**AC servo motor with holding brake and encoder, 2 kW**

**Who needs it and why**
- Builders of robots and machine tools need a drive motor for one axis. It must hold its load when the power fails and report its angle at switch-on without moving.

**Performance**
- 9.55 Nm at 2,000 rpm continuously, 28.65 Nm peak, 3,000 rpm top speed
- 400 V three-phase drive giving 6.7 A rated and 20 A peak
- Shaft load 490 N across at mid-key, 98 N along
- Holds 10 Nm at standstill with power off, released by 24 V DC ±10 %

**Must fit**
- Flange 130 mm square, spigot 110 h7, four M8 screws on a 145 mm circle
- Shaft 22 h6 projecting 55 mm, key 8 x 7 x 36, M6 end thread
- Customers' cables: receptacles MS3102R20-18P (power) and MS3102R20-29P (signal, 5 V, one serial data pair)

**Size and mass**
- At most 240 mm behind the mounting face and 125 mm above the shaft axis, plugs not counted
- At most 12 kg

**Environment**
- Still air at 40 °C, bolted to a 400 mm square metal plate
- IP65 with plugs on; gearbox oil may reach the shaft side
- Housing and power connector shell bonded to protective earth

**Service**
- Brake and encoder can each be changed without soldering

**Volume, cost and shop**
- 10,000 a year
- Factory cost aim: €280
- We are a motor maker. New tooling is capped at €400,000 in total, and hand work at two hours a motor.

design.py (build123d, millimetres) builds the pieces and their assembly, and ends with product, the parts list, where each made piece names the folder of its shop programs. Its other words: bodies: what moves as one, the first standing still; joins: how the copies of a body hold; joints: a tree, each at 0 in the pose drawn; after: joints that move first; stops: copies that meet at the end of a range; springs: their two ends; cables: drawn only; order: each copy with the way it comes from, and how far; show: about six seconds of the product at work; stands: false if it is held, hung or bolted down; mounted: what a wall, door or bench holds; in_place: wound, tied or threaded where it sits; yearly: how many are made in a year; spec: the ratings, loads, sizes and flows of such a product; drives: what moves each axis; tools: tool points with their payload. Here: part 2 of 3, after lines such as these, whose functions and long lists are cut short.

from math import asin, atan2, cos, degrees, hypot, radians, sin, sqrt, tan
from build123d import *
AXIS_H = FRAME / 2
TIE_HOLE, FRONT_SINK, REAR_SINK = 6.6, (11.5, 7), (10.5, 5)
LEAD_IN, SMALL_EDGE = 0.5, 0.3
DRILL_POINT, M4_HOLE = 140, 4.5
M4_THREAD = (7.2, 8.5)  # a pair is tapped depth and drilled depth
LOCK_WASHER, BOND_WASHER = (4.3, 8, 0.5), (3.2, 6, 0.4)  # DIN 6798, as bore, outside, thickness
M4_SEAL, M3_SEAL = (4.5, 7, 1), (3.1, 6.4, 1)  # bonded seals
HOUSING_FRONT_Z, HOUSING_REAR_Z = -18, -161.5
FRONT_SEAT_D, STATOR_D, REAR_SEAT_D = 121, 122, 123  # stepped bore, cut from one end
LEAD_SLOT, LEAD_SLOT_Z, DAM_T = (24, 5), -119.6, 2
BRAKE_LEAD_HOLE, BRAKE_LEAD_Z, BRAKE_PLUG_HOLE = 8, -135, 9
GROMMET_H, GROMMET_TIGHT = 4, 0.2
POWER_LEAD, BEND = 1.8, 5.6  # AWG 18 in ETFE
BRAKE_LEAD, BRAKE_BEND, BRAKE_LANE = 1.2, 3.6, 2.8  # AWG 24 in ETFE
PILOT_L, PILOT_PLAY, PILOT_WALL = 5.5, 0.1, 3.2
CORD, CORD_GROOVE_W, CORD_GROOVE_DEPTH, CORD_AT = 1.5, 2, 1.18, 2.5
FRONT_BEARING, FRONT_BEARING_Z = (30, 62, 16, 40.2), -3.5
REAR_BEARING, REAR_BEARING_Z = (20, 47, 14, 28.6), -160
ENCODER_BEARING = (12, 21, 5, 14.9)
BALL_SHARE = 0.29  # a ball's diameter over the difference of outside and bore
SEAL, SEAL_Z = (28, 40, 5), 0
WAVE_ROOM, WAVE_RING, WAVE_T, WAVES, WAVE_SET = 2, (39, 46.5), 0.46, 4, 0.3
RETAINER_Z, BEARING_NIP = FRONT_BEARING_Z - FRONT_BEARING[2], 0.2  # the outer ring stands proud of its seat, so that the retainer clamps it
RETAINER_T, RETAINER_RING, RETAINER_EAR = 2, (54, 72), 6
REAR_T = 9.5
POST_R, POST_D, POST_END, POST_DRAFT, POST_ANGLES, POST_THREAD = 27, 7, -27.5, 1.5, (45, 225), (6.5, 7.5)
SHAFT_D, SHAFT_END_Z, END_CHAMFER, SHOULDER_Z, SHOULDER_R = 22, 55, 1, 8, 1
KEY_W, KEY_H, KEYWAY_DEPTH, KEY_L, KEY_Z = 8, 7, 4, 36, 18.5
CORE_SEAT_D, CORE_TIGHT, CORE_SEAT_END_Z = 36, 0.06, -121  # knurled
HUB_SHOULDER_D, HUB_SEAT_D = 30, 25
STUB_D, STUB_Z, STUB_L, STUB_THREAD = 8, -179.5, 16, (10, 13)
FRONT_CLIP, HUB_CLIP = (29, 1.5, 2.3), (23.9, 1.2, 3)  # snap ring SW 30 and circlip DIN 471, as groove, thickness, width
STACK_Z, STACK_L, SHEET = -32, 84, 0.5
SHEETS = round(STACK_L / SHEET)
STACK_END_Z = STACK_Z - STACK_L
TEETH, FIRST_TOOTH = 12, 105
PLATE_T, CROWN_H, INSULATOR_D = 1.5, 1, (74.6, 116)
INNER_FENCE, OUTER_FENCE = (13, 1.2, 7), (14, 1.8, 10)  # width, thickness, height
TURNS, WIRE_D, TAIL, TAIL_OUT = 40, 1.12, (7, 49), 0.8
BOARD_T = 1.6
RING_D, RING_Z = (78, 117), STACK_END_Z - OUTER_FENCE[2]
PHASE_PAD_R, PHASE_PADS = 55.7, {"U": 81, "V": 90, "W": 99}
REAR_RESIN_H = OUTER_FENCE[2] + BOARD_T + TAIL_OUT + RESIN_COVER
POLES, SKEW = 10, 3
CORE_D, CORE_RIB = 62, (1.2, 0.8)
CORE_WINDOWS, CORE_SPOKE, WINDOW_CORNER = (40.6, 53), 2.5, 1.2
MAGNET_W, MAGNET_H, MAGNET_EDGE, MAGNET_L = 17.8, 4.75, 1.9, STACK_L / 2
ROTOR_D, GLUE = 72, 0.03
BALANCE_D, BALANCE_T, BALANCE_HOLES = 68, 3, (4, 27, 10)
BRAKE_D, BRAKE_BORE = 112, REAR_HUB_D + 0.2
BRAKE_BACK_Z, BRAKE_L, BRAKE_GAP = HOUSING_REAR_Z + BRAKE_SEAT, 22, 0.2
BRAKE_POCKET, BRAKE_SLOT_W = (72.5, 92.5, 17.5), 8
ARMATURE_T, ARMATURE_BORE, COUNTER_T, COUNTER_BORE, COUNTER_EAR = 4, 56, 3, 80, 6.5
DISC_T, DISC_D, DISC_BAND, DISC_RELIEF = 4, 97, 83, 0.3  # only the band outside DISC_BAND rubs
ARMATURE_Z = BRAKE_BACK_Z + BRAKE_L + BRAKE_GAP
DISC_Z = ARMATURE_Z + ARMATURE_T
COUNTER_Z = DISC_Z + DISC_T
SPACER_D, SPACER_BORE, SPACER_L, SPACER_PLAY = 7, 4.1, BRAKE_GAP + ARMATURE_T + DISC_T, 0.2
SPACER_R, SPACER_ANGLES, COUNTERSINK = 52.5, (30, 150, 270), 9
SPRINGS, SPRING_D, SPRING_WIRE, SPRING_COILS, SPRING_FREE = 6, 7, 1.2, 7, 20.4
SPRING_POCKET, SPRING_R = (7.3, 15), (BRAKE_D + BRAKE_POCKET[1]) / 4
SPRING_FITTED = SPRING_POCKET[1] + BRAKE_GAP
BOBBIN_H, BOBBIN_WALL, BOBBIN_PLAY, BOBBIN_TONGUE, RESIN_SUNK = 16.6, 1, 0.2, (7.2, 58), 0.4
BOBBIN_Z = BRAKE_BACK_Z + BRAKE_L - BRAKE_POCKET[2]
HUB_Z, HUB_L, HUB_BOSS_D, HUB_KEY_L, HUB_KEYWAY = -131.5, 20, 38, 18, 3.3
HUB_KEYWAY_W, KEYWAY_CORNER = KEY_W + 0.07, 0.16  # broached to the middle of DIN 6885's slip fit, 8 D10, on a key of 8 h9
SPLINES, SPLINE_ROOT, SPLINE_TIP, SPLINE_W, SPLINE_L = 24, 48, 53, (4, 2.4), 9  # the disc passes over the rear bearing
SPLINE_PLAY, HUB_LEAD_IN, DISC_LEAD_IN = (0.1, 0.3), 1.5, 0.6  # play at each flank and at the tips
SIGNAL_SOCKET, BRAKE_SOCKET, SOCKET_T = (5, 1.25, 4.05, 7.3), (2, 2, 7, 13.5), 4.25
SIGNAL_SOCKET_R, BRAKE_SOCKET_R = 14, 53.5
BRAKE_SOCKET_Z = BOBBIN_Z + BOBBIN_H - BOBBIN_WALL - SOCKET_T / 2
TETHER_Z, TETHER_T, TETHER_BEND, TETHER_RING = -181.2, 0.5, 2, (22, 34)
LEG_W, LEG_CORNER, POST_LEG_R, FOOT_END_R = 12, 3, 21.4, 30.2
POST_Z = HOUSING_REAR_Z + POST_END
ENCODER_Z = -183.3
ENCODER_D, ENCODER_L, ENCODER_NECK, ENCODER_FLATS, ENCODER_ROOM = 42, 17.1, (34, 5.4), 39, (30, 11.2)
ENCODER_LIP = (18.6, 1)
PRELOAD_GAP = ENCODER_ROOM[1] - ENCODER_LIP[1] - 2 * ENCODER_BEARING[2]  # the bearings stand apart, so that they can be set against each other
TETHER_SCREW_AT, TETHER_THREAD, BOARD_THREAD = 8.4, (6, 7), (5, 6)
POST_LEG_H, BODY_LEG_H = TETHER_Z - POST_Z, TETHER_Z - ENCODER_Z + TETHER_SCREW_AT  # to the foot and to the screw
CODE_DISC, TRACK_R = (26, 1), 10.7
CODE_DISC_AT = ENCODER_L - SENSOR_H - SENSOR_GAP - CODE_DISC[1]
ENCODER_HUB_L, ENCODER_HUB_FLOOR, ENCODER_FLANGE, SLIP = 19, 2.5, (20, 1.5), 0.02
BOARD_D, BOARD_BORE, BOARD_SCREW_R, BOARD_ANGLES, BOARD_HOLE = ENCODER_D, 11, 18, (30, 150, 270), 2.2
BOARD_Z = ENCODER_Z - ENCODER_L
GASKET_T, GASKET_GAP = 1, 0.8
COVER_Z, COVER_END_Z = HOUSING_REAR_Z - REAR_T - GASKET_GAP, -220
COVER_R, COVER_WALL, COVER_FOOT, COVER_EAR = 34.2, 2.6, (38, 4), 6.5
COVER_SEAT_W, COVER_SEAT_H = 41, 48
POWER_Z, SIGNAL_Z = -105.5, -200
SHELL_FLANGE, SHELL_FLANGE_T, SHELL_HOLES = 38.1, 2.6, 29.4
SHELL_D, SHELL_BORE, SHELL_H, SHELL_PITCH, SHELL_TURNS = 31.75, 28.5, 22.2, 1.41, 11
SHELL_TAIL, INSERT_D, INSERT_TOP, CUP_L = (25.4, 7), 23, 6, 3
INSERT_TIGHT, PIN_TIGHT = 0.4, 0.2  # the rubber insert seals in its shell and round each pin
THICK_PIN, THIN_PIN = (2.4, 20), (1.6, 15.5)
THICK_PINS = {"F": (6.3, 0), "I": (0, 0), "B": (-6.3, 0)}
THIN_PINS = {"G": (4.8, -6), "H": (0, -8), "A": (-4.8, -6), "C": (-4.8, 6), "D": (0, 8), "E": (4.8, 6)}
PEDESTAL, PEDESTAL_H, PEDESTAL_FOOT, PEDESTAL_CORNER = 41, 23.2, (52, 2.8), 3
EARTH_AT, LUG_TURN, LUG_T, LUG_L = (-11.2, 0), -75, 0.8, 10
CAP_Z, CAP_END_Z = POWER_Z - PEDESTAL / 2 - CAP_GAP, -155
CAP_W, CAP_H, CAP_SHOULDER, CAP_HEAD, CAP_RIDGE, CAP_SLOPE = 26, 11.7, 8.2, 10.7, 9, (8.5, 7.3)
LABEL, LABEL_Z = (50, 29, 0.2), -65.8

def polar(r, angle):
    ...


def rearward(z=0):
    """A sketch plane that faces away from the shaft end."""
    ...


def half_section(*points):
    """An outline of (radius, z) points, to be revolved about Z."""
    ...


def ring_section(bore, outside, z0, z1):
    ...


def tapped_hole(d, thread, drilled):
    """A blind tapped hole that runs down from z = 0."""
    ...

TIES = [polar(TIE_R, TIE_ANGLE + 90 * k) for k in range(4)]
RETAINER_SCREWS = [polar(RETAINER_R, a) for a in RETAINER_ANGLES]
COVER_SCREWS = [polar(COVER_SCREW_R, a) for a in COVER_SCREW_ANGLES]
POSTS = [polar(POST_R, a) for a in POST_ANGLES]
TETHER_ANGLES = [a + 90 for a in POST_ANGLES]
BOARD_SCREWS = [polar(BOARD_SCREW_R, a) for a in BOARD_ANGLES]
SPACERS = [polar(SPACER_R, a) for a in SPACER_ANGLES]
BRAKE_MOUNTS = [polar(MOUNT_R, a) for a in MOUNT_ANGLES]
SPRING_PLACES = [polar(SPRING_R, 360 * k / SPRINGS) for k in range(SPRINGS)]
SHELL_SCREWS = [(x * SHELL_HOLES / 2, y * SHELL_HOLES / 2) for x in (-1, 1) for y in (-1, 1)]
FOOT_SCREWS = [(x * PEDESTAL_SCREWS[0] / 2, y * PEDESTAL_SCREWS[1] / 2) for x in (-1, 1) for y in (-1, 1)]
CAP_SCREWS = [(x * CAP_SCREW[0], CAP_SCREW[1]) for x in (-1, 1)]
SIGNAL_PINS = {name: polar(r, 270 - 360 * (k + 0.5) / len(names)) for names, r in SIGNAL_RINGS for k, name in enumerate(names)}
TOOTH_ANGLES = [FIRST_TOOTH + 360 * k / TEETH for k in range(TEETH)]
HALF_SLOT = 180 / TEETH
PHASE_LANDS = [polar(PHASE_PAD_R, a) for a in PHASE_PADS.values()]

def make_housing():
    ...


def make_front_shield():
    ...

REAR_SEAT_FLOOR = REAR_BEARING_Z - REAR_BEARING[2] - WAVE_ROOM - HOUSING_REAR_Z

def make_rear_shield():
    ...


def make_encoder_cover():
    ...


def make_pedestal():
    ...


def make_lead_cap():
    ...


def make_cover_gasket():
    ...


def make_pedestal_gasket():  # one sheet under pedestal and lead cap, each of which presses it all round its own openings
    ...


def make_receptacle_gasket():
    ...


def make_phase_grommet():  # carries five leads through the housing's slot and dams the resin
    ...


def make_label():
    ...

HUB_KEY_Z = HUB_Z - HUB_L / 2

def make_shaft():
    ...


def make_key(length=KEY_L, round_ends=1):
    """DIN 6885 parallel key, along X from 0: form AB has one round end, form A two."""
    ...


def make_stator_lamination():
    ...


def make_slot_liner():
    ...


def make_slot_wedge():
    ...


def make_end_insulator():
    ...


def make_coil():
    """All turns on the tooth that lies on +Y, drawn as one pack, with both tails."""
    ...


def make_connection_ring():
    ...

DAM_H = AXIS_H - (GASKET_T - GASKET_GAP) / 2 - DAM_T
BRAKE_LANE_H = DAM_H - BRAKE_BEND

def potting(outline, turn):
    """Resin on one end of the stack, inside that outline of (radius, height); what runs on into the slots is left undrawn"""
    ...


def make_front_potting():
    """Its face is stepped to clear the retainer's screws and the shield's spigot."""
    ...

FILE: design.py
def make_rear_potting():
    """It buries the connection ring and the roots of five leads, and keys into the housing's slot."""
    slot, rim = STACK_END_Z - LEAD_SLOT_Z, REAR_SEAT_D / 2
    ways = [(x, y, POWER_LEAD, OUTER_FENCE[2] - slot, OUTER_FENCE[2] + 1) for x, y in PHASE_LANDS]
    ways += [(x, BRAKE_LANE_H, BRAKE_LEAD, BRAKE_BEND, REAR_RESIN_H + 1) for x in (-BRAKE_LANE, BRAKE_LANE)]
    with BuildPart() as resin:
        add(potting([(STATOR_D / 2, 0), (STATOR_D / 2, 0.5), (rim, 2), (rim, REAR_RESIN_H)], 0))
        with BuildSketch(Plane((0, DAM_H, slot), x_dir=(1, 0, 0), z_dir=(0, -1, 0))):
            SlotOverall(*LEAD_SLOT)
        extrude(amount=DAM_H - INSULATOR_D[1] / 2 - 1)
        with Locations((0, 0, OUTER_FENCE[2])):
            add(make_connection_ring(), mode=Mode.SUBTRACT)
        for x, y, d, bend, end in ways:
            with BuildLine():
                FilletPolyline((x, AXIS_H, slot), (x, y, slot), (x, y, end), radius=bend)
            with BuildSketch(Plane((x, AXIS_H, slot), z_dir=(0, 1, 0))):
                Circle(d / 2 + 0.05)
            sweep(mode=Mode.SUBTRACT)
        add(resin.solids().sort_by(SortBy.VOLUME)[-1], mode=Mode.REPLACE)
    return resin.part


# Rotor

def core_windows():
    """A window under each pole, with the spokes between the poles, where the yoke carries most flux."""
    with BuildSketch() as sketch:
        Circle(CORE_WINDOWS[1] / 2)
        Circle(CORE_WINDOWS[0] / 2, mode=Mode.SUBTRACT)
        with PolarLocations(CORE_D / 2, POLES, 90 + 180 / POLES):
            Rectangle(CORE_D / 2, CORE_SPOKE, mode=Mode.SUBTRACT)
        fillet(sketch.vertices(), WINDOW_CORNER)
    return sketch.sketch


def make_rotor_lamination():
    with BuildPart() as lamination:
        with BuildSketch():
            Circle(CORE_D / 2)
            with PolarLocations(CORE_D / 2, POLES, 90 + 180 / POLES):
                RectangleRounded(2 * CORE_RIB[1], CORE_RIB[0], 0.3)
            add(core_windows(), mode=Mode.SUBTRACT)
            Circle(CORE_SEAT_D / 2, mode=Mode.SUBTRACT)
        extrude(amount=SHEET)
    return lamination.part


def make_magnet():
    """A crowned tile on +Y, thinner at its edges so that the flux is near a sine wave."""
    r, x = CORE_D / 2 + GLUE, MAGNET_W / 2
    foot = sqrt(r ** 2 - x ** 2)
    with BuildPart() as magnet:
        with BuildSketch():
            with BuildLine():
                ThreePointArc((-x, foot), (0, r), (x, foot))
                Line((x, foot), (x, foot + MAGNET_EDGE))
                ThreePointArc((x, foot + MAGNET_EDGE), (0, CORE_D / 2 + MAGNET_H), (-x, foot + MAGNET_EDGE))
                Line((-x, foot + MAGNET_EDGE), (-x, foot))
            make_face()
        extrude(amount=MAGNET_L)
    return magnet.part


def make_tube(bore, outside, length):
    with BuildPart() as tube:
        revolve(ring_section(bore, outside, 0, length))
    return tube.part


def make_balance_ring():
    with BuildPart() as ring:
        with BuildSketch():
            Circle(BALANCE_D / 2)
            Circle(CORE_SEAT_D / 2, mode=Mode.SUBTRACT)
            with PolarLocations(BALANCE_HOLES[1], BALANCE_HOLES[2]):  # for balancing putty
                Circle(BALANCE_HOLES[0] / 2, mode=Mode.SUBTRACT)
        extrude(amount=BALANCE_T)
        chamfer(ring.edges().filter_by(lambda e: e.geom_type == GeomType.CIRCLE and e.radius == CORE_SEAT_D / 2).sort_by(Axis.Z)[-1], SMALL_EDGE)
    return ring.part


def make_bearing_retainer():
    with BuildPart() as retainer:
        with BuildSketch() as plate:
            Circle(RETAINER_RING[1] / 2)
            with Locations(RETAINER_SCREWS):
                Circle(RETAINER_EAR)
            fillet([v for v in plate.vertices() if min((Vector(v) - Vector(p)).length for p in RETAINER_SCREWS) < RETAINER_EAR + 0.1
                    and Vector(v).length < RETAINER_RING[1] / 2 + 0.1], 3)
            Circle(RETAINER_RING[0] / 2, mode=Mode.SUBTRACT)
            with Locations(RETAINER_SCREWS):
                Circle(M4_HOLE / 2, mode=Mode.SUBTRACT)
        extrude(amount=RETAINER_T)
    return retainer.part


# Brake

def coil_pocket():
    """The coil's ring, and the slot through the outer pole by which its socket goes in with it."""
    with BuildSketch() as sketch:
        Circle(BRAKE_POCKET[1] / 2)
        Rectangle(BRAKE_SLOT_W, BRAKE_D / 2 + 1, align=(Align.CENTER, Align.MIN))
        Circle(BRAKE_POCKET[0] / 2, mode=Mode.SUBTRACT)
    return sketch.sketch


def make_brake_body():
    bore = BRAKE_BORE / 2
    with BuildPart() as body:
        revolve(half_section((bore + LEAD_IN, 0), (BRAKE_D / 2, 0), (BRAKE_D / 2, BRAKE_L), (bore, BRAKE_L), (bore, LEAD_IN)))
        with BuildSketch(Plane.XY.offset(BRAKE_L)):
            add(coil_pocket())
        extrude(amount=-BRAKE_POCKET[2], mode=Mode.SUBTRACT)
        with Locations([(x, y, BRAKE_L) for x, y in SPRING_PLACES]):
            Hole(SPRING_POCKET[0] / 2, SPRING_POCKET[1])
        with Locations([Pos(x, y, BRAKE_L) for x, y in SPACERS] + [rearward().location * Pos(p) for p in BRAKE_MOUNTS]):
            add(tapped_hole(4, *M4_THREAD), mode=Mode.SUBTRACT)
    return body.part


BOBBIN_IN, BOBBIN_OUT = BRAKE_POCKET[0] / 2 + BOBBIN_PLAY, BRAKE_POCKET[1] / 2 - BOBBIN_PLAY
BOBBIN_CORE, BOBBIN_TAPER = BOBBIN_IN + BOBBIN_WALL + 0.1, 0.2
WINDING_R, COIL_END = BOBBIN_OUT - 0.3, 0.8  # the wire's ends are sleeved


def make_brake_bobbin():
    """A tongue on the upper flange carries the socket, to whose pins the wire's ends are soldered."""
    root = BOBBIN_WALL + BOBBIN_TAPER
    with BuildPart() as bobbin:
        revolve(half_section((BOBBIN_IN + 0.15, 0), (BOBBIN_OUT, 0), (BOBBIN_OUT, BOBBIN_WALL), (BOBBIN_CORE, root), (BOBBIN_CORE, BOBBIN_H - root),
                             (BOBBIN_OUT, BOBBIN_H - BOBBIN_WALL), (BOBBIN_OUT, BOBBIN_H), (BOBBIN_IN, BOBBIN_H)))
        with BuildSketch(Plane.XY.offset(BOBBIN_H)):
            with Locations((0, BOBBIN_CORE)):
                RectangleRounded(BOBBIN_TONGUE[0], BOBBIN_TONGUE[1] - BOBBIN_CORE, 1, align=(Align.CENTER, Align.MIN))
        extrude(amount=-BOBBIN_WALL)
    return bobbin.part


def make_brake_coil():
    root = BOBBIN_WALL + BOBBIN_TAPER
    return make_tube(2 * BOBBIN_CORE, 2 * WINDING_R, BOBBIN_H - 2 * root)


def make_brake_resin():
    """It covers the bobbin, and fills the slot round the wire's ends up to the socket."""
    with BuildPart() as resin:
        with BuildSketch():
            add(coil_pocket())
            Rectangle(BRAKE_D, 2 * BRAKE_SOCKET_R, mode=Mode.INTERSECT)
        extrude(amount=BRAKE_POCKET[2] - RESIN_SUNK)
        Cylinder(BRAKE_POCKET[1] / 2, BOBBIN_H, align=(Align.CENTER, Align.CENTER, Align.MIN), mode=Mode.SUBTRACT)
        add(make_brake_bobbin(), mode=Mode.SUBTRACT)
        with BuildSketch(Plane.XZ):
            with Locations([(side * BRAKE_SOCKET[1] / 2, BRAKE_SOCKET_Z - BOBBIN_Z) for side in (-1, 1)]):
                Circle(COIL_END / 2 + 0.05)
        extrude(amount=-BRAKE_D, mode=Mode.SUBTRACT)
    return resin.part


def make_armature():
    """It slides on the three spacers, which lie in its notches and take the torque."""
    with BuildPart() as armature:
        with BuildSketch() as plate:
            Circle(BRAKE_D / 2)
            with PolarLocations(SPACER_R + 4, len(SPACERS), SPACER_ANGLES[0]):
                SlotCenterToCenter(8, SPACER_D + SPACER_PLAY, mode=Mode.SUBTRACT)
            fillet(plate.vertices().sort_by_distance((0, 0, 0))[-2 * len(SPACERS):], 2)
            Circle(ARMATURE_BORE / 2, mode=Mode.SUBTRACT)
        extrude(amount=ARMATURE_T)
    return armature.part


def make_counter_plate():
    with BuildPart() as plate:
        with BuildSketch() as outline:
            Circle(BRAKE_D / 2)
            with Locations(SPACERS):
                Circle(COUNTER_EAR)
            fillet([v for v in outline.vertices() if min((Vector(v) - Vector(p)).length for p in SPACERS) < COUNTER_EAR + 0.1
                    and Vector(v).length < BRAKE_D / 2 + 0.1], 3)
            Circle(COUNTER_BORE / 2, mode=Mode.SUBTRACT)
        extrude(amount=COUNTER_T)
        with Locations([(x, y, COUNTER_T) for x, y in SPACERS]):
            CounterSinkHole(M4_HOLE / 2, COUNTERSINK / 2, counter_sink_angle=90)
    return plate.part


def splines(flank=0, tips=0):
    """The hub's straight-sided teeth, with that play at each flank and at the tips."""
    root, tip = SPLINE_ROOT / 2 + tips, SPLINE_TIP / 2 + tips
    narrowing = tips * (SPLINE_W[0] - SPLINE_W[1]) / (SPLINE_TIP - SPLINE_ROOT)
    foot, top = (degrees((w / 2 - narrowing + flank) / r) for w, r in zip(SPLINE_W, (root, tip)))
    with BuildSketch() as sketch:
        Polygon(*[polar(r, 90 + 360 * k / SPLINES + a) for k in range(SPLINES) for r, a in ((root, -foot), (tip, -top), (tip, top), (root, foot))], align=None)
        fillet(sketch.vertices(), 0.4)
    return sketch.sketch


def make_friction_disc():
    """Both sides are alike: a raised friction band, and teeth with chamfered ends."""
    band = DISC_BAND / 2
    side = [(SPLINE_ROOT / 2, DISC_RELIEF + DISC_LEAD_IN), (SPLINE_TIP / 2 + 1, DISC_RELIEF), (band - 2 * DISC_RELIEF, DISC_RELIEF), (band, 0), (DISC_D / 2, 0)]
    with BuildPart() as disc:
        revolve(half_section(*side, *[(r, DISC_T - z) for r, z in reversed(side)]))
        extrude(splines(*SPLINE_PLAY), DISC_T, dir=(0, 0, 1), mode=Mode.SUBTRACT)
    return disc.part


def hub_bore(stock=0):
    """Bore and keyway, with that stock on each side."""
    with BuildSketch() as sketch:
        Circle(HUB_SEAT_D / 2 - stock)
        RectangleRounded(HUB_KEYWAY_W - 2 * stock, HUB_SEAT_D / 2 + HUB_KEYWAY - stock, KEYWAY_CORNER + stock, align=(Align.CENTER, Align.MIN))
    return sketch.sketch


def make_brake_hub():
    """The rear ends of its teeth are coned, to lead the disc on."""
    tip, boss, full = SPLINE_TIP / 2, HUB_BOSS_D / 2, SPLINE_L - HUB_LEAD_IN
    with BuildPart() as hub:
        with BuildSketch():
            add(splines())
            add(hub_bore(), mode=Mode.SUBTRACT)
        extrude(amount=HUB_L)
        revolve(half_section((tip + 1, full), (tip - SMALL_EDGE, full), (SPLINE_ROOT / 2 - SMALL_EDGE, SPLINE_L), (boss, SPLINE_L), (boss, HUB_L), (tip + 1, HUB_L)), mode=Mode.SUBTRACT)
    return hub.part


def make_brake_spacer():
    with BuildPart() as spacer:
        revolve(ring_section(SPACER_BORE, SPACER_D, 0, SPACER_L))
        chamfer(spacer.edges().filter_by(GeomType.CIRCLE).sort_by(SortBy.RADIUS)[-2:], SMALL_EDGE)
    return spacer.part


# Encoder

def encoder_bore():
    """From the tether's side rearward, as (radius, depth): a lip, one seat for both bearings, then the room for the disc."""
    seat, lip, room, floor = (ENCODER_BEARING[1] + SLIP) / 2, ENCODER_LIP[0] / 2, ENCODER_ROOM[0] / 2, ENCODER_ROOM[1]
    return [(lip, 0), (lip, ENCODER_LIP[1]), (seat, ENCODER_LIP[1]), (seat, floor - SMALL_EDGE), (seat + SMALL_EDGE, floor), (room, floor), (room, ENCODER_L)]


def encoder_flats():
    """The two flats for the tether's legs, each with its origin at the screw."""
    return [Plane((*polar(ENCODER_FLATS / 2, 180 - a), TETHER_SCREW_AT), z_dir=(*polar(1, 180 - a), 0)) for a in TETHER_ANGLES]


def make_encoder_body():
    """The neck leaves the tether's legs free to bend."""
    neck, neck_l = ENCODER_NECK[0] / 2, ENCODER_NECK[1]
    with BuildPart() as body:
        revolve(half_section(*encoder_bore(), (ENCODER_D / 2, ENCODER_L), (ENCODER_D / 2, neck_l), (neck, neck_l), (neck, SMALL_EDGE), (neck - SMALL_EDGE, 0)))
        for flat in encoder_flats():
            split(bisect_by=flat, keep=Keep.BOTTOM)
        with Locations(*encoder_flats()):
            add(tapped_hole(2.5, *TETHER_THREAD), mode=Mode.SUBTRACT)
        with Locations([(x, y, ENCODER_L) for x, y in BOARD_SCREWS]):
            add(tapped_hole(2, *BOARD_THREAD), mode=Mode.SUBTRACT)
    return body.part


def encoder_hub_outline():
    """From the end that meets the shaft's shoulder rearward, as (radius, length)."""
    r, lead = (ENCODER_BEARING[0] - SLIP) / 2, STUB_Z - ENCODER_Z
    shoulder, seat = lead + ENCODER_ROOM[1], lead + CODE_DISC_AT
    abutment, flange = ENCODER_BEARING[3] / 2 - 0.2, ENCODER_FLANGE[0] / 2
    return [(r - SMALL_EDGE, 0), (r, SMALL_EDGE), (r, shoulder), (abutment, shoulder), (abutment, seat - ENCODER_FLANGE[1]), (flange, seat - ENCODER_FLANGE[1]),
            (flange, seat), (r, seat), (r, ENCODER_HUB_L - SMALL_EDGE), (r - SMALL_EDGE, ENCODER_HUB_L)]


def make_encoder_hub():
    floor = ENCODER_HUB_L - ENCODER_HUB_FLOOR
    with BuildPart() as hub:
        revolve(half_section((STUB_D / 2 + SMALL_EDGE, 0), *encoder_hub_outline(), (M4_HOLE / 2, ENCODER_HUB_L), (M4_HOLE / 2, floor),
                             (STUB_D / 2, floor), (STUB_D / 2, SMALL_EDGE)))
    return hub.part


TETHER_HOLES, LEG_PAST_SCREW = (3.6, 2.8), 3.5


def tether_ring(along_x, along_y):
    """The ring with four flat arms that reach so far."""
    with BuildSketch() as sketch:
        Circle(TETHER_RING[1] / 2)
        Rectangle(2 * along_x, LEG_W)
        Rectangle(LEG_W, 2 * along_y)
        fillet([v for v in sketch.vertices() if Vector(v).length < TETHER_RING[1] / 2 + 0.01], 1)
        Circle(TETHER_RING[0] / 2, mode=Mode.SUBTRACT)
    return sketch.sketch


def make_tether():
    """Two leaf legs on the shield's posts give along X, two on the encoder along Y, and the ring along the shaft; all are stiff in torsion."""
    t, flat, end = TETHER_T, ENCODER_FLATS / 2, BODY_LEG_H + LEG_PAST_SCREW
    post_leg = [(POST_LEG_R - 2 * TETHER_BEND, t / 2), (POST_LEG_R + t / 2, t / 2), (POST_LEG_R + t / 2, POST_LEG_H + t / 2), (FOOT_END_R, POST_LEG_H + t / 2)]
    body_leg = [(flat - 2 * TETHER_BEND, t / 2), (flat + t / 2, t / 2), (flat + t / 2, end)]
    with BuildPart() as tether:
        extrude(tether_ring(POST_LEG_R - TETHER_BEND, flat - TETHER_BEND), t)
        for plane, leg in ((Plane.XZ, post_leg), (Plane.YZ, body_leg)):
            for side in (-1, 1):
                with BuildSketch(plane):
                    with BuildLine():
                        FilletPolyline(*[(side * r, z) for r, z in leg], radius=TETHER_BEND + t / 2)
                    trace(line_width=t)
                extrude(amount=LEG_W / 2, both=True)
        fillet([e for e in tether.edges() if e.length < 1.1 * t and (abs(e.center().X) > FOOT_END_R - t or e.center().Z > end - t)], LEG_CORNER)
        with Locations([(side * POST_R, 0, POST_LEG_H + t) for side in (-1, 1)]):
            Hole(TETHER_HOLES[0] / 2, t)
        with Locations((0, 0, BODY_LEG_H)):
            Cylinder(TETHER_HOLES[1] / 2, ENCODER_D, rotation=(90, 0, 0), mode=Mode.SUBTRACT)
    return tether.part


def make_encoder_board():
    with BuildPart() as board:
        with BuildSketch():
            Circle(BOARD_D / 2)
            Circle(BOARD_BORE / 2, mode=Mode.SUBTRACT)
            with Locations(BOARD_SCREWS):
                Circle(BOARD_HOLE / 2, mode=Mode.SUBTRACT)
        extrude(amount=BOARD_T)
    return board.part


# Bought parts

def ball_track(bore, outside, width):
    return Pos(0, 0, width / 2) * Solid.make_torus((bore + outside) / 4, BALL_SHARE * (outside - bore) / 2)


def make_inner_ring(bore, outside, width, shoulder):
    with BuildPart() as ring:
        revolve(ring_section(bore, shoulder, 0, width))
        add(ball_track(bore, outside, width), mode=Mode.SUBTRACT)
    return ring.part


def make_outer_ring(bore, outside, width, shoulder):
    """The outer ring with the balls and both seals."""
    r, land, inside = outside / 2, outside / 2 - (outside - bore) / 8, shoulder / 2 + 0.3
    with BuildPart() as ring:
        revolve(half_section((inside, 0.3), (land, 0.3), (land, 0), (r - 0.3, 0), (r, 0.3), (r, width - 0.3), (r - 0.3, width), (land, width), (land, width - 0.3), (inside, width - 0.3)))
        add(ball_track(bore, outside, width))
    return ring.part


def make_oil_seal():
    """Its open side and lip face the gearbox."""
    lip, r, width = SEAL[0] / 2 - 0.1, SEAL[1] / 2 + 0.1, SEAL[2]
    with BuildPart() as seal:
        revolve(half_section((lip + 1.8, 0), (r, 0), (r, width), (r - 1.4, width), (r - 1.4, 1.4), (lip + 2.4, 1.4), (lip + 1.8, 2.6), (lip + 2.6, 3.2), (lip + 2.6, 4.4),
                             (lip + 0.9, 4.4), (lip, 3.4), (lip + 0.9, 1.6)))
    return seal.part


def make_o_ring(seat_d):
    with BuildPart() as ring:
        Torus((seat_d - PILOT_PLAY) / 2 - CORD_GROOVE_DEPTH + CORD / 2, CORD / 2)
    return ring.part


def make_wave_spring():
    """It is 3.8 high when free, and is drawn only WAVE_SET higher than its room behind the bearing"""
    rise = (WAVE_ROOM + WAVE_SET - WAVE_T) / 2
    rims = [Edge.make_spline([Vector(*polar(d / 2, a), rise * (1 + cos(radians(WAVES * a)))) for a in range(0, 360, 9)], periodic=True) for d in WAVE_RING]
    with BuildPart() as spring:
        add(Solid.extrude(Face.make_surface_from_curves(*rims), (0, 0, WAVE_T)))
    return spring.part


def make_snap_ring(groove, thickness, width):
    with BuildPart() as ring:
        with BuildSketch():
            Circle(groove / 2 + width)
            Circle(groove / 2, mode=Mode.SUBTRACT)
            Rectangle(2, groove, align=(Align.CENTER, Align.MIN), mode=Mode.SUBTRACT)
        extrude(amount=thickness)
    return ring.part


def make_circlip(groove, thickness, width):
    with BuildPart() as clip:
        with BuildSketch():
            with Locations((0, -width / 4)):
                Circle(groove / 2 + 0.75 * width)
            with Locations([polar(groove / 2 + 2.4, 90 + side * 12) for side in (-1, 1)]):
                Circle(2.5)
                Circle(1, mode=Mode.SUBTRACT)
            Circle(groove / 2, mode=Mode.SUBTRACT)
            Rectangle(2, groove, align=(Align.CENTER, Align.MIN), mode=Mode.SUBTRACT)
        extrude(amount=thickness)
    return clip.part


SCREW_HEADS = {"ISO4762": {3: (5.5, 3, 2.5), 4: (7, 4, 3), 6: (10, 6, 5)}, "ISO7380": {4: (7.6, 2.2, 2.5)},
               "ISO7045": {2: (4, 1.6, 2), 2.5: (5, 2.1, 2.6), 3: (5.6, 2.4, 3)}}


def make_screw(standard, d, length):
    """Socket cap, button or cross-recessed pan head; the origin lies under the head."""
    across, high, drive = SCREW_HEADS[standard][d]
    r, tip = across / 2, 0.1 * d
    crown = {"ISO4762": [(r, 0.9 * high), (r - 0.1 * high, high)], "ISO7380": [(r, 0.15 * high), (0.9 * r, 0.4 * high), (0.42 * r, high)], "ISO7045": [(r, 0.45 * high), (0.57 * r, high)]}
    with BuildPart() as screw:
        revolve(half_section((0, -length), (d / 2 - tip, -length), (d / 2, tip - length), (d / 2, 0), (r, 0), *crown[standard], (0, high)))
        with BuildSketch(Plane.XY.offset(high)):
            if standard == "ISO7045":
                Rectangle(drive, drive / 4)
                Rectangle(drive / 4, drive)
            else:
                RegularPolygon(drive / 2, 6, major_radius=False)
        extrude(amount=-0.55 * high, mode=Mode.SUBTRACT)
    return screw.part


def make_countersunk_screw(d, length):
    """ISO 10642; the origin lies on top of the head."""
    r, tip = COUNTERSINK / 2, 0.1 * d
    with BuildPart() as screw:
        revolve(half_section((0, -length), (d / 2 - tip, -length), (d / 2, tip - length), (d / 2, d / 2 - r), (r, 0), (0, 0)))
        with BuildSketch():
            RegularPolygon(1.25, 6, major_radius=False)
        extrude(amount=-1.5, mode=Mode.SUBTRACT)
    return screw.part


def make_receptacle_shell():
    r, first = SHELL_D / 2, SHELL_H - 2.2 - SHELL_TURNS * SHELL_PITCH
    ridges = [point for k in range(SHELL_TURNS) for point in ((r - 0.7, first + k * SHELL_PITCH), (r, first + (k + 0.4) * SHELL_PITCH), (r, first + (k + 0.6) * SHELL_PITCH))]
    with BuildPart() as shell:
        with BuildSketch():
            RectangleRounded(SHELL_FLANGE, SHELL_FLANGE, 4)
            with Locations(SHELL_SCREWS):
                Circle(1.6, mode=Mode.SUBTRACT)
        extrude(amount=SHELL_FLANGE_T)
        revolve(half_section((0, -SHELL_TAIL[1]), (SHELL_TAIL[0] / 2, -SHELL_TAIL[1]), (SHELL_TAIL[0] / 2, 0), (r - 0.7, 0), *ridges, (r - 0.7, SHELL_H - 2.2), (r - 0.7, SHELL_H - 0.3),
                             (r - 1, SHELL_H), (0, SHELL_H)))
        with Locations((0, 0, SHELL_H)):
            CounterBoreHole(INSERT_D / 2, SHELL_BORE / 2, SHELL_H - INSERT_TOP)
        with Locations((0, -SHELL_BORE / 2, INSERT_TOP)):  # the key that polarises the plug
            Box(1.8, 2, SHELL_H - INSERT_TOP - 2, align=(Align.CENTER, Align.CENTER, Align.MIN))
    return shell.part


def make_insert(*groups):
    with BuildPart() as insert:
        with BuildSketch(Plane.XY.offset(-SHELL_TAIL[1])):
            Circle((INSERT_D + INSERT_TIGHT) / 2)
            for pins, (d, _) in groups:
                with Locations(*pins.values()):
                    Circle((d - PIN_TIGHT) / 2, mode=Mode.SUBTRACT)
        extrude(amount=SHELL_TAIL[1] + INSERT_TOP)
    return insert.part


def make_pin(d, tip):
    """A contact with a round nose and a solder cup."""
    r, back = d / 2, -SHELL_TAIL[1]
    with BuildPart() as pin:
        revolve(half_section((0, back - CUP_L), (r + 0.4, back - CUP_L), (r + 0.4, back), (r, back), (r, tip), (0, tip)))
        fillet(pin.edges().group_by(Axis.Z)[-1], 0.8 * r)
    return pin.part


def make_earth_lug():
    with BuildPart() as lug:
        with BuildSketch():
            Circle(4)
            Rectangle(LUG_L, 2.4, align=(Align.MIN, Align.CENTER))
            Circle(2.15, mode=Mode.SUBTRACT)
        extrude(amount=LUG_T)
        with BuildSketch(Plane.YZ.offset(LUG_L)):
            with Locations((0, 1.7)):
                Circle(1.6)
        extrude(amount=-5)
    return lug.part


def plug_outline(ways, pitch):
    """A plug's section, with the rib that keys it."""
    with BuildSketch() as sketch:
        Rectangle(pitch * ways + 1.25, 2.6)
        with Locations((0, 1.3)):
            Rectangle(1.2, 1)
    return sketch.sketch


def make_socket(ways, pitch, height, _):
    with BuildPart() as socket:
        Box(pitch * ways + 3.25, SOCKET_T, height, align=(Align.CENTER, Align.CENTER, Align.MIN))
        extrude(Pos(0, 0, 1) * plug_outline(ways, pitch), height, mode=Mode.SUBTRACT)
    return socket.part


def make_plug(ways, pitch, _, height):
    with BuildPart() as plug:
        extrude(Pos(0, 0, 1) * plug_outline(ways, pitch), height - 1)
    return plug.part


# Places

MOTOR = Plane((0, 0, AXIS_H), x_dir=(0, 1, 0), z_dir=(1, 0, 0)).location


def ahead(z, xy=(0, 0), turn=0):
    """A piece whose own Z points to the shaft end."""
    return MOTOR * Pos(*xy, z) * Rot(0, 0, turn)

def behind(z, xy=(0, 0), turn=0):
    """A piece whose own Z points rearward."""
    return MOTOR * Pos(*xy, z) * Rot(0, 180, 0) * Rot(0, 0, turn)


def on_top(z, height, xy=(0, 0)):
    """A piece whose own Z points up and whose Y points rearward, at that height above the axis."""
    return MOTOR * Pos(0, height, z) * Rot(-90, 0, 0) * Pos(*xy)


FOOT_H = AXIS_H + GASKET_GAP
POWER_H = FOOT_H + PEDESTAL_H + GASKET_GAP
SIGNAL_H = COVER_SEAT_H + GASKET_GAP
SQUEEZE = (GASKET_T - GASKET_GAP) / 2
RECEPTACLES = ((POWER_Z, POWER_H), (SIGNAL_Z, SIGNAL_H))
LUG_H = AXIS_H + LOCK_WASHER[2]
BACK_Z, EAR_Z, HUB_END_Z = HOUSING_REAR_Z - REAR_T, COVER_Z - COVER_FOOT[1], STUB_Z - ENCODER_HUB_L
ENCODER_BEARINGS = [ENCODER_Z - ENCODER_LIP[1] - k * (ENCODER_BEARING[2] + PRELOAD_GAP) for k in range(2)]
FOOT_TOP, SHELL_TOP = FOOT_H + PEDESTAL_FOOT[1], POWER_H + SHELL_FLANGE_T

if __name__ == "__main__":
    stator_lamination, rotor_lamination, balance_ring = make_stator_lamination(), make_rotor_lamination(), make_balance_ring()
    liner, wedge, insulator, coil, magnet = make_slot_liner(), make_slot_wedge(), make_end_insulator(), make_coil(), make_magnet()
    spring, spacer = make_tube(SPRING_D - 2 * SPRING_WIRE, SPRING_D, SPRING_FITTED), make_brake_spacer()
    bond_washer = make_tube(*BOND_WASHER)
    shell, gasket, thick_pin, thin_pin = make_receptacle_shell(), make_receptacle_gasket(), make_pin(*THICK_PIN), make_pin(*THIN_PIN)
    small_inner, small_outer = make_inner_ring(*ENCODER_BEARING), make_outer_ring(*ENCODER_BEARING)
    lock_washer, m4_seal, m3_seal, sunk_m4x16 = make_tube(*LOCK_WASHER), make_tube(*M4_SEAL), make_tube(*M3_SEAL), make_countersunk_screw(4, 16)
    m6x25, m4x14, m4x12, m3x8 = (make_screw("ISO4762", *size) for size in ((6, 25), (4, 14), (4, 12), (3, 8)))
    button_m4x12, pan_m3x14, pan_m3x6 = make_screw("ISO7380", 4, 12), make_screw("ISO7045", 3, 14), make_screw("ISO7045", 3, 6)
    pan_m25x5, pan_m2x6 = make_screw("ISO7045", 2.5, 5), make_screw("ISO7045", 2, 6)
    assembly = Compound(children=[
        ahead(HOUSING_REAR_Z) * make_housing(),  # Housing-1
        ahead(0) * make_front_shield(),  # Front shield-1
        ahead(HOUSING_REAR_Z) * make_rear_shield(),  # Rear shield-1
        ahead(HOUSING_FRONT_Z - CORD_AT) * make_o_ring(FRONT_SEAT_D),  # Front O-ring-1
        ahead(HOUSING_REAR_Z + CORD_AT) * make_o_ring(REAR_SEAT_D),  # Rear O-ring-1
        *[ahead(-FRONT_SINK[1], xy) * m6x25 for xy in TIES],  # Front screw
        *[behind(BACK_Z + REAR_SINK[1], xy) * m6x25 for xy in TIES],  # Rear screw
        ahead(SEAL_Z) * make_oil_seal(),  # Oil seal-1
        behind(FRONT_BEARING_Z) * make_inner_ring(*FRONT_BEARING),  # Front bearing inner ring-1
        behind(FRONT_BEARING_Z) * make_outer_ring(*FRONT_BEARING),  # Front bearing outer ring-1
        ahead(FRONT_BEARING_Z) * make_snap_ring(*FRONT_CLIP),  # Bearing circlip-1
        behind(RETAINER_Z) * make_bearing_retainer(),  # Bearing retainer-1
        *[behind(RETAINER_Z - RETAINER_T, xy) * button_m4x12 for xy in RETAINER_SCREWS],  # Retainer screw
        behind(REAR_BEARING_Z) * make_inner_ring(*REAR_BEARING),  # Rear bearing inner ring-1
        behind(REAR_BEARING_Z) * make_outer_ring(*REAR_BEARING),  # Rear bearing outer ring-1
        ahead(HOUSING_REAR_Z + REAR_SEAT_FLOOR - WAVE_SET / 2) * make_wave_spring(),  # Wave spring-1
        *[behind(STACK_Z - k * SHEET) * stator_lamination for k in range(SHEETS)],  # Stator lamination
        *[behind(STACK_Z + PLATE_T, turn=a - HALF_SLOT - 90) * liner for a in TOOTH_ANGLES],  # Slot liner
        *[behind(STACK_Z + PLATE_T, turn=a - HALF_SLOT - 90) * wedge for a in TOOTH_ANGLES],  # Slot wedge
        ahead(STACK_Z) * insulator,  # End insulator-1
        behind(STACK_END_Z) * insulator,  # End insulator-2
        *[behind(STACK_Z - STACK_L / 2, turn=a - 90) * coil for a in TOOTH_ANGLES],  # Coil
        behind(RING_Z) * make_connection_ring(),  # Connection ring-1
        ahead(STACK_Z) * make_front_potting(),  # Front potting-1
        behind(STACK_END_Z) * make_rear_potting(),  # Rear potting-1
        ahead(0) * make_shaft(),  # Shaft-1
        ahead(KEY_Z, (0, SHAFT_D / 2 - KEYWAY_DEPTH)) * Rot(0, -90, 0) * Rot(-90, 0, 0) * make_key(),  # Key-1
        *[ahead(z) * balance_ring for z in (STACK_Z, STACK_END_Z - BALANCE_T)],  # Balance ring
        *[behind(STACK_Z - k * SHEET, turn=SKEW * (2 * k // SHEETS)) * rotor_lamination for k in range(SHEETS)],  # Rotor lamination
        *[behind(STACK_Z - row * MAGNET_L, turn=SKEW * row + 360 * k / POLES) * magnet for row in range(2) for k in range(POLES)],  # Magnet
        behind(STACK_Z) * make_tube(CORE_D + 2 * MAGNET_H, ROTOR_D, STACK_L),  # Magnet band-1
        ahead(HUB_KEY_Z - HUB_KEY_L / 2, (0, HUB_SEAT_D / 2 - KEYWAY_DEPTH)) * Rot(0, -90, 0) * Rot(-90, 0, 0) * make_key(HUB_KEY_L, 2),  # Hub key-1
        behind(HUB_Z) * make_brake_hub(),  # Brake hub-1
        behind(HUB_Z - HUB_L) * make_circlip(*HUB_CLIP),  # Hub circlip-1
        ahead(DISC_Z) * make_friction_disc(),  # Friction disc-1
        ahead(BRAKE_BACK_Z) * make_brake_body(),  # Brake body-1
        ahead(BOBBIN_Z) * make_brake_bobbin(),  # Brake bobbin-1
        ahead(BOBBIN_Z + BOBBIN_WALL + BOBBIN_TAPER) * make_brake_coil(),  # Brake coil-1
        ahead(BOBBIN_Z) * make_brake_resin(),  # Brake resin-1
        on_top(BRAKE_SOCKET_Z, BRAKE_SOCKET_R) * make_socket(*BRAKE_SOCKET),  # Brake socket-1
        on_top(BRAKE_SOCKET_Z, BRAKE_SOCKET_R) * make_plug(*BRAKE_SOCKET),  # Brake plug-1
        *[ahead(ARMATURE_Z - SPRING_FITTED, xy) * spring for xy in SPRING_PLACES],  # Brake spring
        *[ahead(ARMATURE_Z - BRAKE_GAP, xy) * spacer for xy in SPACERS],  # Brake spacer
        ahead(ARMATURE_Z) * make_armature(),  # Armature-1
        ahead(COUNTER_Z) * make_counter_plate(),  # Counter plate-1
        *[ahead(COUNTER_Z + COUNTER_T, xy) * sunk_m4x16 for xy in SPACERS],  # Counter plate screw
        *[behind(BACK_Z, xy) * m4_seal for xy in BRAKE_MOUNTS],  # Brake screw seal
        *[behind(BACK_Z - M4_SEAL[2], xy) * m4x14 for xy in BRAKE_MOUNTS],  # Brake screw
        behind(ENCODER_Z) * make_encoder_body(),  # Encoder body-1
        behind(STUB_Z) * make_encoder_hub(),  # Encoder hub-1
        *[behind(z) * small_inner for z in ENCODER_BEARINGS],  # Encoder bearing inner ring
        *[behind(z) * small_outer for z in ENCODER_BEARINGS],  # Encoder bearing outer ring
        behind(ENCODER_Z - CODE_DISC_AT) * make_tube(ENCODER_BEARING[0] + 0.05, *CODE_DISC),  # Code disc-1
        behind(BOARD_Z) * make_encoder_board(),  # Encoder board-1
        *[behind(BOARD_Z - BOARD_T, xy) * pan_m2x6 for xy in BOARD_SCREWS],  # Board screw
        behind(BOARD_Z - BOARD_T, (0, SIGNAL_SOCKET_R)) * make_socket(*SIGNAL_SOCKET),  # Signal socket-1
        behind(BOARD_Z - BOARD_T, (0, SIGNAL_SOCKET_R)) * make_plug(*SIGNAL_SOCKET),  # Signal plug-1
        behind(TETHER_Z, turn=180 - POST_ANGLES[0]) * make_tether(),  # Tether-1
        *[behind(ENCODER_Z) * flat.offset(TETHER_T).location * pan_m25x5 for flat in encoder_flats()],  # Tether screw
        *[behind(POST_Z - TETHER_T, xy) * pan_m3x6 for xy in POSTS],  # Post screw
        behind(HUB_END_Z) * lock_washer,  # Hub washer-1
        behind(HUB_END_Z - LOCK_WASHER[2]) * m4x12,  # Hub screw-1
        ahead(COVER_Z - SQUEEZE) * make_cover_gasket(),  # Cover gasket-1
        ahead(COVER_Z) * make_encoder_cover(),  # Encoder cover-1
        *[behind(EAR_Z, xy) * m4_seal for xy in COVER_SCREWS],  # Cover screw seal
        *[behind(EAR_Z - M4_SEAL[2], xy) * m4x12 for xy in COVER_SCREWS],  # Cover screw
        on_top(LEAD_SLOT_Z, DAM_H) * make_phase_grommet(),  # Phase grommet-1
        on_top(BRAKE_LEAD_Z, AXIS_H - GROMMET_H - SQUEEZE) * make_tube(BRAKE_LEAD_HOLE - 2, BRAKE_LEAD_HOLE + GROMMET_TIGHT, GROMMET_H),  # Brake grommet-1
        on_top(POWER_Z, AXIS_H - SQUEEZE) * make_pedestal_gasket(),  # Pedestal gasket-1
        on_top(POWER_Z, FOOT_H) * make_pedestal(),  # Pedestal-1
        *[on_top(POWER_Z, h, xy) * bond_washer for h, places in ((FOOT_TOP, FOOT_SCREWS), (SHELL_TOP, SHELL_SCREWS)) for xy in places],  # Bonding washer
        *[on_top(POWER_Z, FOOT_TOP + BOND_WASHER[2], xy) * m3x8 for xy in FOOT_SCREWS],  # Pedestal screw
        *[on_top(POWER_Z, h, EARTH_AT) * lock_washer for h in (AXIS_H, LUG_H + LUG_T)],  # Earth washer
        on_top(POWER_Z, LUG_H, EARTH_AT) * Rot(0, 0, LUG_TURN) * make_earth_lug(),  # Earth lug-1
        on_top(POWER_Z, LUG_H + LUG_T + LOCK_WASHER[2], EARTH_AT) * make_screw("ISO7380", 4, 6),  # Earth screw-1
        on_top(CAP_Z, FOOT_H) * make_lead_cap(),  # Lead cap-1
        *[on_top(CAP_Z, FOOT_H + CAP_SHOULDER, xy) * m3_seal for xy in CAP_SCREWS],  # Cap screw seal
        *[on_top(CAP_Z, FOOT_H + CAP_SHOULDER + M3_SEAL[2], xy) * pan_m3x14 for xy in CAP_SCREWS],  # Cap screw
        *[on_top(z, h - GASKET_GAP - SQUEEZE) * gasket for z, h in RECEPTACLES],  # Receptacle gasket
        *[on_top(z, h) * shell for z, h in RECEPTACLES],  # Receptacle shell
        on_top(POWER_Z, POWER_H) * make_insert((THICK_PINS, THICK_PIN), (THIN_PINS, THIN_PIN)),  # Power insert-1
        on_top(SIGNAL_Z, SIGNAL_H) * make_insert((SIGNAL_PINS, THIN_PIN)),  # Signal insert-1
        *[on_top(POWER_Z, POWER_H, xy) * thick_pin for xy in THICK_PINS.values()],  # Phase pin
        *[on_top(POWER_Z, POWER_H, xy) * thin_pin for xy in THIN_PINS.values()],  # Auxiliary pin
        *[on_top(SIGNAL_Z, SIGNAL_H, xy) * thin_pin for xy in SIGNAL_PINS.values()],  # Signal pin
        *[on_top(z, h, xy) * m3x8 for z, h in ((POWER_Z, SHELL_TOP + BOND_WASHER[2]), (SIGNAL_Z, SIGNAL_H + SHELL_FLANGE_T)) for xy in SHELL_SCREWS],  # Receptacle screw
        on_top(LABEL_Z, AXIS_H) * make_label(),  # Label-1
    ])


# Leads

def lead(d, colour, *points):
    """A lead through (x, y, z) and its heading there, given across, up and along the shaft."""
    return {"d": d, "finish": f"{colour} plastic", "through": [["frame", [z, x, y + AXIS_H], [dz, dx, dy]] for (x, y, z), (dx, dy, dz) in points]}


UP, DOWN, FORE, AFT, LEFT, RIGHT = (0, 1, 0), (0, -1, 0), (0, 0, 1), (0, 0, -1), (-1, 0, 0), (1, 0, 0)
PLUG_Z, SIGNAL_LOOP = BOARD_Z - BOARD_T - SIGNAL_SOCKET[3], (11, -2)


def cup(receptacle, pin):
    z, height = RECEPTACLES[receptacle]
    return (pin[0], height - SHELL_TAIL[1] - CUP_L, z - pin[1]), UP


def u_turn(x0, x1, y, z):
    """A level half circle in the pedestal's well: the slack that lets the receptacle be lifted for soldering."""
    return [((x0, y, z), FORE), (((x0 + x1) / 2, y, z + abs(x1 - x0) / 2), RIGHT if x1 > x0 else LEFT), ((x1, y, z), AFT)]


def phase_lead(phase, pin, lane, height, colour):
    (x, pad), (end, _) = polar(PHASE_PAD_R, 180 - PHASE_PADS[phase]), THICK_PINS[pin]
    y, rise, turn = FOOT_H + height, LEAD_SLOT_Z, POWER_Z + BEND
    swing = 2 * atan2(lane - x, turn - rise - BEND)
    return lead(POWER_LEAD, colour, ((x, pad, RING_Z), FORE), ((x, pad + rise - RING_Z, rise), UP), ((x, y - BEND, rise), UP), ((x, y, rise + BEND), FORE),
                (((x + lane) / 2, y, (rise + BEND + turn) / 2), (sin(swing), 0, cos(swing))), *u_turn(lane, end, y, turn), ((end, y + BEND, POWER_Z), UP), cup(0, THICK_PINS[pin]))


def earth_lead():
    """It lies in a flat spiral on the well's floor, so that it is the last lead to come taut."""
    (dx, dz), y, r = polar(1, -LUG_TURN), LUG_H + 1.7, 8
    x, z = EARTH_AT[0] + LUG_L * dx, POWER_Z - EARTH_AT[1] + LUG_L * dz
    front, right, inner = z + BEND * (1 - dx), 13, POWER_Z + 2.5
    left = right - 2 * r
    return lead(POWER_LEAD, "green", ((x, y, z), (dx, 0, dz)), ((x + BEND * dz, y, front), RIGHT), ((right - 10, y, front), RIGHT), ((right, y, front - 10), AFT),
                ((right, y, POWER_Z), AFT), ((right - r, y, POWER_Z - r), LEFT), ((left, y, POWER_Z), FORE), *u_turn(left, left + 2 * BEND, y, inner), cup(0, THIN_PINS["E"]))


def brake_lead(pin, side):
    """From the brake's plug under the lead cap, down into the housing, through the resin over the connection ring, and up into the well."""
    r, way, lane, outer = BRAKE_BEND, side * BRAKE_SOCKET[1] / 2, side * BRAKE_LANE, side * 11
    plug, low, high = BRAKE_SOCKET_R + BRAKE_SOCKET[3], FOOT_H + 4, FOOT_H + 10
    return lead(BRAKE_LEAD, "yellow", ((way, plug, BRAKE_SOCKET_Z), UP), ((way, plug + r, BRAKE_SOCKET_Z + r), FORE), ((way, plug + r, BRAKE_LEAD_Z - r), FORE),
                ((way, plug, BRAKE_LEAD_Z), DOWN), ((2 * way, DAM_H, BRAKE_LEAD_Z), DOWN), ((lane, BRAKE_LANE_H, BRAKE_LEAD_Z + r), FORE),
                ((lane, BRAKE_LANE_H, LEAD_SLOT_Z - r), FORE), ((lane, DAM_H, LEAD_SLOT_Z), UP), ((lane, low - r, LEAD_SLOT_Z), UP), ((lane, low, LEAD_SLOT_Z + r), FORE),
                *u_turn(lane, outer, low, POWER_Z + 7), ((outer, low, POWER_Z - 4), AFT), (((lane + outer) / 2, (low + high) / 2, POWER_Z - 9), (-side, 0.5, 0)),
                ((lane, high, POWER_Z - 4), FORE), ((lane, high, POWER_Z), FORE), cup(0, THIN_PINS[pin]))


def coil_end(side):
    """An end of the brake's winding, soldered to a pin of the socket."""
    x = side * BRAKE_SOCKET[1] / 2
    return lead(COIL_END, "white", ((x, WINDING_R, BRAKE_SOCKET_Z), UP), ((x, BRAKE_SOCKET_R, BRAKE_SOCKET_Z), UP))


def signal_lead(way, pin, colour):
    """It lies in a loop behind the board, so that the cover can be drawn back far enough to pull the plug."""
    x, z, (cx, cy) = (way - 3) * SIGNAL_SOCKET[1], PLUG_Z - 4, SIGNAL_LOOP
    return lead(1, colour, ((x, SIGNAL_SOCKET_R, PLUG_Z), AFT), ((x, SIGNAL_SOCKET_R - 4, z), DOWN), ((x, cy, z), DOWN), ((cx, cy - cx + x, z), RIGHT), ((2 * cx - x, cy, z), UP),
                ((2 * cx - x - 8, cy + 20, z), (*polar(1, 135), 0)), cup(1, SIGNAL_PINS[pin]))


def copies(name, count, first=1):
    return [f"{name}-{k}" for k in range(first, first + count)]


def made(folder, material, finish, **more):
    return {"folder": folder, "material": material, "finish": finish, **more}


def bought(name, material, finish, grams, **more):
    return {"bought": name, "material": material, "finish": finish, "grams": grams, **more}


def put(what, way, travel):
    return {"put": [what] if isinstance(what, str) else what, "from": way, "travel": travel}


FRONT, REAR, ABOVE = [1, 0, 0], [-1, 0, 0], [0, 0, 1]
BLACK = "#262628 paint"
STATOR_SHEETS, ROTOR_SHEETS = copies("Stator lamination", SHEETS), copies("Rotor lamination", SHEETS)
COILS, LINERS, WEDGES, MAGNETS = copies("Coil", TEETH), copies("Slot liner", TEETH), copies("Slot wedge", TEETH), copies("Magnet", 2 * POLES)
POWER_PINS, ENCODER_PINS = copies("Phase pin", len(THICK_PINS)) + copies("Auxiliary pin", len(THIN_PINS)), copies("Signal pin", len(SIGNAL_PINS))
RATED, PEAK, TOP_RPM = 9.55, 28.65, 3000

product = {
    "name": "AC servo motor, 2 kW, 130 mm flange, with brake",
    "yearly": 10000,
    "pieces": {
        "Housing": made("housing", "aluminium 6063-T6", BLACK),
        "Front shield": made("front_shield", "aluminium A380", BLACK),
        "Rear shield": made("rear_shield", "aluminium A380", BLACK),
        "Encoder cover": made("encoder_cover", "aluminium A380", BLACK),
        "Pedestal": made("pedestal", "aluminium A380", BLACK),
        "Lead cap": made("lead_cap", "aluminium A380", BLACK),
        "Shaft": made("shaft", "steel C45", "steel"),
        "Stator lamination": made("stator_lamination", "electrical steel M400-50A", "steel"),  # strip to EN 10106, insulated on both faces at the mill
        "Rotor lamination": made("rotor_lamination", "electrical steel M400-50A", "steel"),  # the same grade and insulation as the stator
        "Slot liner": made("slot_liner", "PET", "white plastic"),
        "Slot wedge": made("slot_wedge", "PBT-GF30 V0", "#e6dcbe plastic"),
        "End insulator": made("end_insulator", "PBT-GF30 V0", "#e6dcbe plastic"),
        "Connection ring": made("connection_ring", "FR4", "green plastic"),
        "Balance ring": made("balance_ring", "brass C260", "brass"),
        "Bearing retainer": made("bearing_retainer", "steel DC01", "zinc steel"),
        "Brake body": made("brake_body", "sintered steel", "blackened steel"),  # pure iron powder, soft magnetic
        "Brake bobbin": made("brake_bobbin", "PA6-GF30 V0", "black plastic"),
        "Armature": made("armature", "steel DC01", "blackened steel"),
        "Counter plate": made("counter_plate", "steel DC01", "blackened steel"),
        "Friction disc": made("friction_disc", "bakelite", "#6b5a3e plastic"),
        "Brake hub": made("brake_hub", "sintered steel", "steel"),
        "Brake spacer": made("brake_spacer", "free-cutting steel 11SMnPb30", "nickel"),
        "Brake spring": made("brake_spring", "spring steel", "blackened steel"),
        "Encoder body": made("encoder_body", "aluminium 6061-T6", "aluminium"),
        "Encoder hub": made("encoder_hub", "stainless steel 303", "stainless steel"),
        "Tether": made("tether", "stainless spring steel 301", "stainless steel"),
        "Encoder board": made("encoder_board", "FR4", "green plastic"),
        "Cover gasket": made("cover_gasket", "rubber NBR", "black rubber"),
        "Pedestal gasket": made("pedestal_gasket", "rubber NBR", "black rubber"),
        "Receptacle gasket": made("receptacle_gasket", "rubber NBR", "black rubber"),
        "Phase grommet": made("phase_grommet", "rubber NBR", "black rubber"),
        "Label": made("label", "PET", "#c9cace plastic"),
        "Coil": bought(f"enamelled copper winding wire {WIRE_D} mm, class F, {TURNS} turns, 0.150 ohm", "copper", "copper", 76),
        "Front potting": bought("heat-conducting epoxy potting resin, class F", "epoxy", "#4a4640 plastic", 50),
        "Rear potting": bought("heat-conducting epoxy potting resin, class F", "epoxy", "#4a4640 plastic", 105),
        "Brake coil": bought("enamelled copper winding wire 0.375 mm, 720 turns, 29.3 ohm, 24 V 20 W", "copper", "copper", 186),
        "Brake resin": bought("epoxy potting resin", "epoxy", "black plastic", 4),
        "Brake socket": bought("latching socket, 2 ways at 2 mm, 125 V 3 A, 125 C", "PBT-GF30 V0", "white plastic", 0.3),
        "Brake plug": bought("latching plug, 2 ways at 2 mm, 125 V 3 A, 125 C", "PBT-GF30 V0", "white plastic", 0.3),
        "Brake grommet": bought("rubber grommet sleeve 6 x 8.2", "rubber NBR", "black rubber", 0.1),
        "Magnet": bought("NdFeB arc magnet N42SH, 17.8 x 4.75 x 42", "NdFeB", "nickel", 21.9),
        "Magnet band": bought("glass fibre banding tape with epoxy", "glass fibre", "#d9c98a plastic", 8.4),
        "Front bearing inner ring": bought("deep groove ball bearing 6206-2RS, 30 x 62 x 16", "bearing steel 100Cr6", "steel", 60),
        "Front bearing outer ring": bought("deep groove ball bearing 6206-2RS, 30 x 62 x 16", "bearing steel 100Cr6", "steel", 140),
        "Rear bearing inner ring": {"bought": "BEARING 6204"},
        "Rear bearing outer ring": {"bought": "BEARING 6204"},
        "Encoder bearing inner ring": {"bought": "BEARING 6801"},
        "Encoder bearing outer ring": {"bought": "BEARING 6801"},
        "Oil seal": bought("shaft lip seal DIN 3760 A 28 x 40 x 5 FKM", "rubber FKM", "#6e2f28 rubber", 6),
        "Front O-ring": {"bought": "ORING 118x1.5", "material": "rubber NBR"},
        "Rear O-ring": {"bought": "ORING 120x1.5", "material": "rubber NBR"},
        "Wave spring": bought("wave spring Smalley SSB-0185, 39 x 46.5 x 0.46, 129 N at 2 mm", "spring steel", "blackened steel", 1.9, flexible=True),
        "Bearing circlip": bought("circlip without lugs, snap ring SW 30 x 1.5", "spring steel", "blackened steel", 2.6, flexible=True),
        "Hub circlip": bought("circlip DIN 471 25 x 1.2", "spring steel", "blackened steel", 1.9, flexible=True),
        "Key": bought("parallel key DIN 6885 AB 8 x 7 x 36", "steel C45", "steel", 15),
        "Hub key": bought("parallel key DIN 6885 A 8 x 7 x 18", "steel C45", "steel", 7),
        "Code disc": bought("reflective glass code disc 26 x 12 x 1 for iC-PZ2656, absolute track and 256 lines", "glass", "silver", 1),
        "Signal socket": bought("socket JST BM05B-GHS-TBT, 5 ways, 50 V 1 A", "PA6", "white plastic", 0.3),
        "Signal plug": bought("plug JST GHR-05V-S, 5 ways, 50 V 1 A", "PA6", "white plastic", 0.2),
        "Receptacle shell": bought("sealed box receptacle MS3102R20, IP67 mated, connector shell", "aluminium", BLACK, 17),
        "Power insert": bought("resilient connector insert 20-18P of MS3102R, IP67 mated, 9 ways, 500 V", "rubber CR", "black rubber", 7),
        "Signal insert": bought("resilient connector insert 20-29P of MS3102R, IP67 mated, 17 ways", "rubber CR", "black rubber", 7),
        "Phase pin": bought("connector contact pin size 12 of MS3102R, IP67 mated, with solder cup, 23 A", "brass", "silver", 1.2),
        "Auxiliary pin": bought("connector contact pin size 16 of MS3102R, IP67 mated, with solder cup, 13 A", "brass", "silver", 0.5),
        "Signal pin": bought("connector contact pin size 16 of MS3102R, IP67 mated, with solder cup, 13 A", "brass", "silver", 0.5),
        "Earth lug": bought("earth ring terminal M4, 0.5 to 1.5 mm2", "copper", "tin", 0.7),
        # Teeth of the lock washers and lips of the bonded seals are left undrawn
        **{name: bought("serrated lock washer DIN 6798 A 4.3", "spring steel", "zinc steel", 0.14) for name in ("Earth washer", "Hub washer")},
        "Bonding washer": bought("serrated lock washer DIN 6798 A 3.2", "spring steel", "blackened steel", 0.06),
        **{name: bought("bonded sealing washer 4.5 x 7 x 1 with NBR lip", "steel DC01", "zinc steel", 0.15) for name in ("Brake screw seal", "Cover screw seal")},
        "Cap screw seal": bought("bonded sealing washer 3.1 x 6.4 x 1 with NBR lip", "steel DC01", "blackened steel", 0.15),
        # All screws but those on serrated washers come with a patch of threadlocker, which is left undrawn
        **{name: {"bought": size, "finish": "blackened steel"} for name, size in {
            "Front screw": "ISO4762 M6x25", "Rear screw": "ISO4762 M6x25", "Brake screw": "ISO4762 M4x14", "Cover screw": "ISO4762 M4x12", "Hub screw": "ISO4762 M4x12",
            "Pedestal screw": "ISO4762 M3x8", "Receptacle screw": "ISO4762 M3x8", "Retainer screw": "ISO7380 M4x12", "Counter plate screw": "ISO10642 M4x16",
            "Cap screw": "ISO7045 M3x14"}.items()},
        **{name: {"bought": size, "finish": "zinc steel"} for name, size in {
            "Earth screw": "ISO7380 M4x6", "Post screw": "ISO7045 M3x6", "Tether screw": "ISO7045 M2.5x5", "Board screw": "ISO7045 M2x6"}.items()},
    },
    "bodies": {
        "frame": ["Housing-1"],
        # The friction disc also floats along the hub's teeth, by the brake's gap
        "rotor": ["Shaft-1", "Key-1", *copies("Balance ring", 2), *ROTOR_SHEETS, *MAGNETS, "Magnet band-1", "Front bearing inner ring-1", "Bearing circlip-1",
                  "Rear bearing inner ring-1", "Hub key-1", "Brake hub-1", "Hub circlip-1", "Friction disc-1", "Encoder hub-1", *copies("Encoder bearing inner ring", 2),
                  "Code disc-1", "Hub washer-1", "Hub screw-1"],
        "armature": ["Armature-1"],
    },
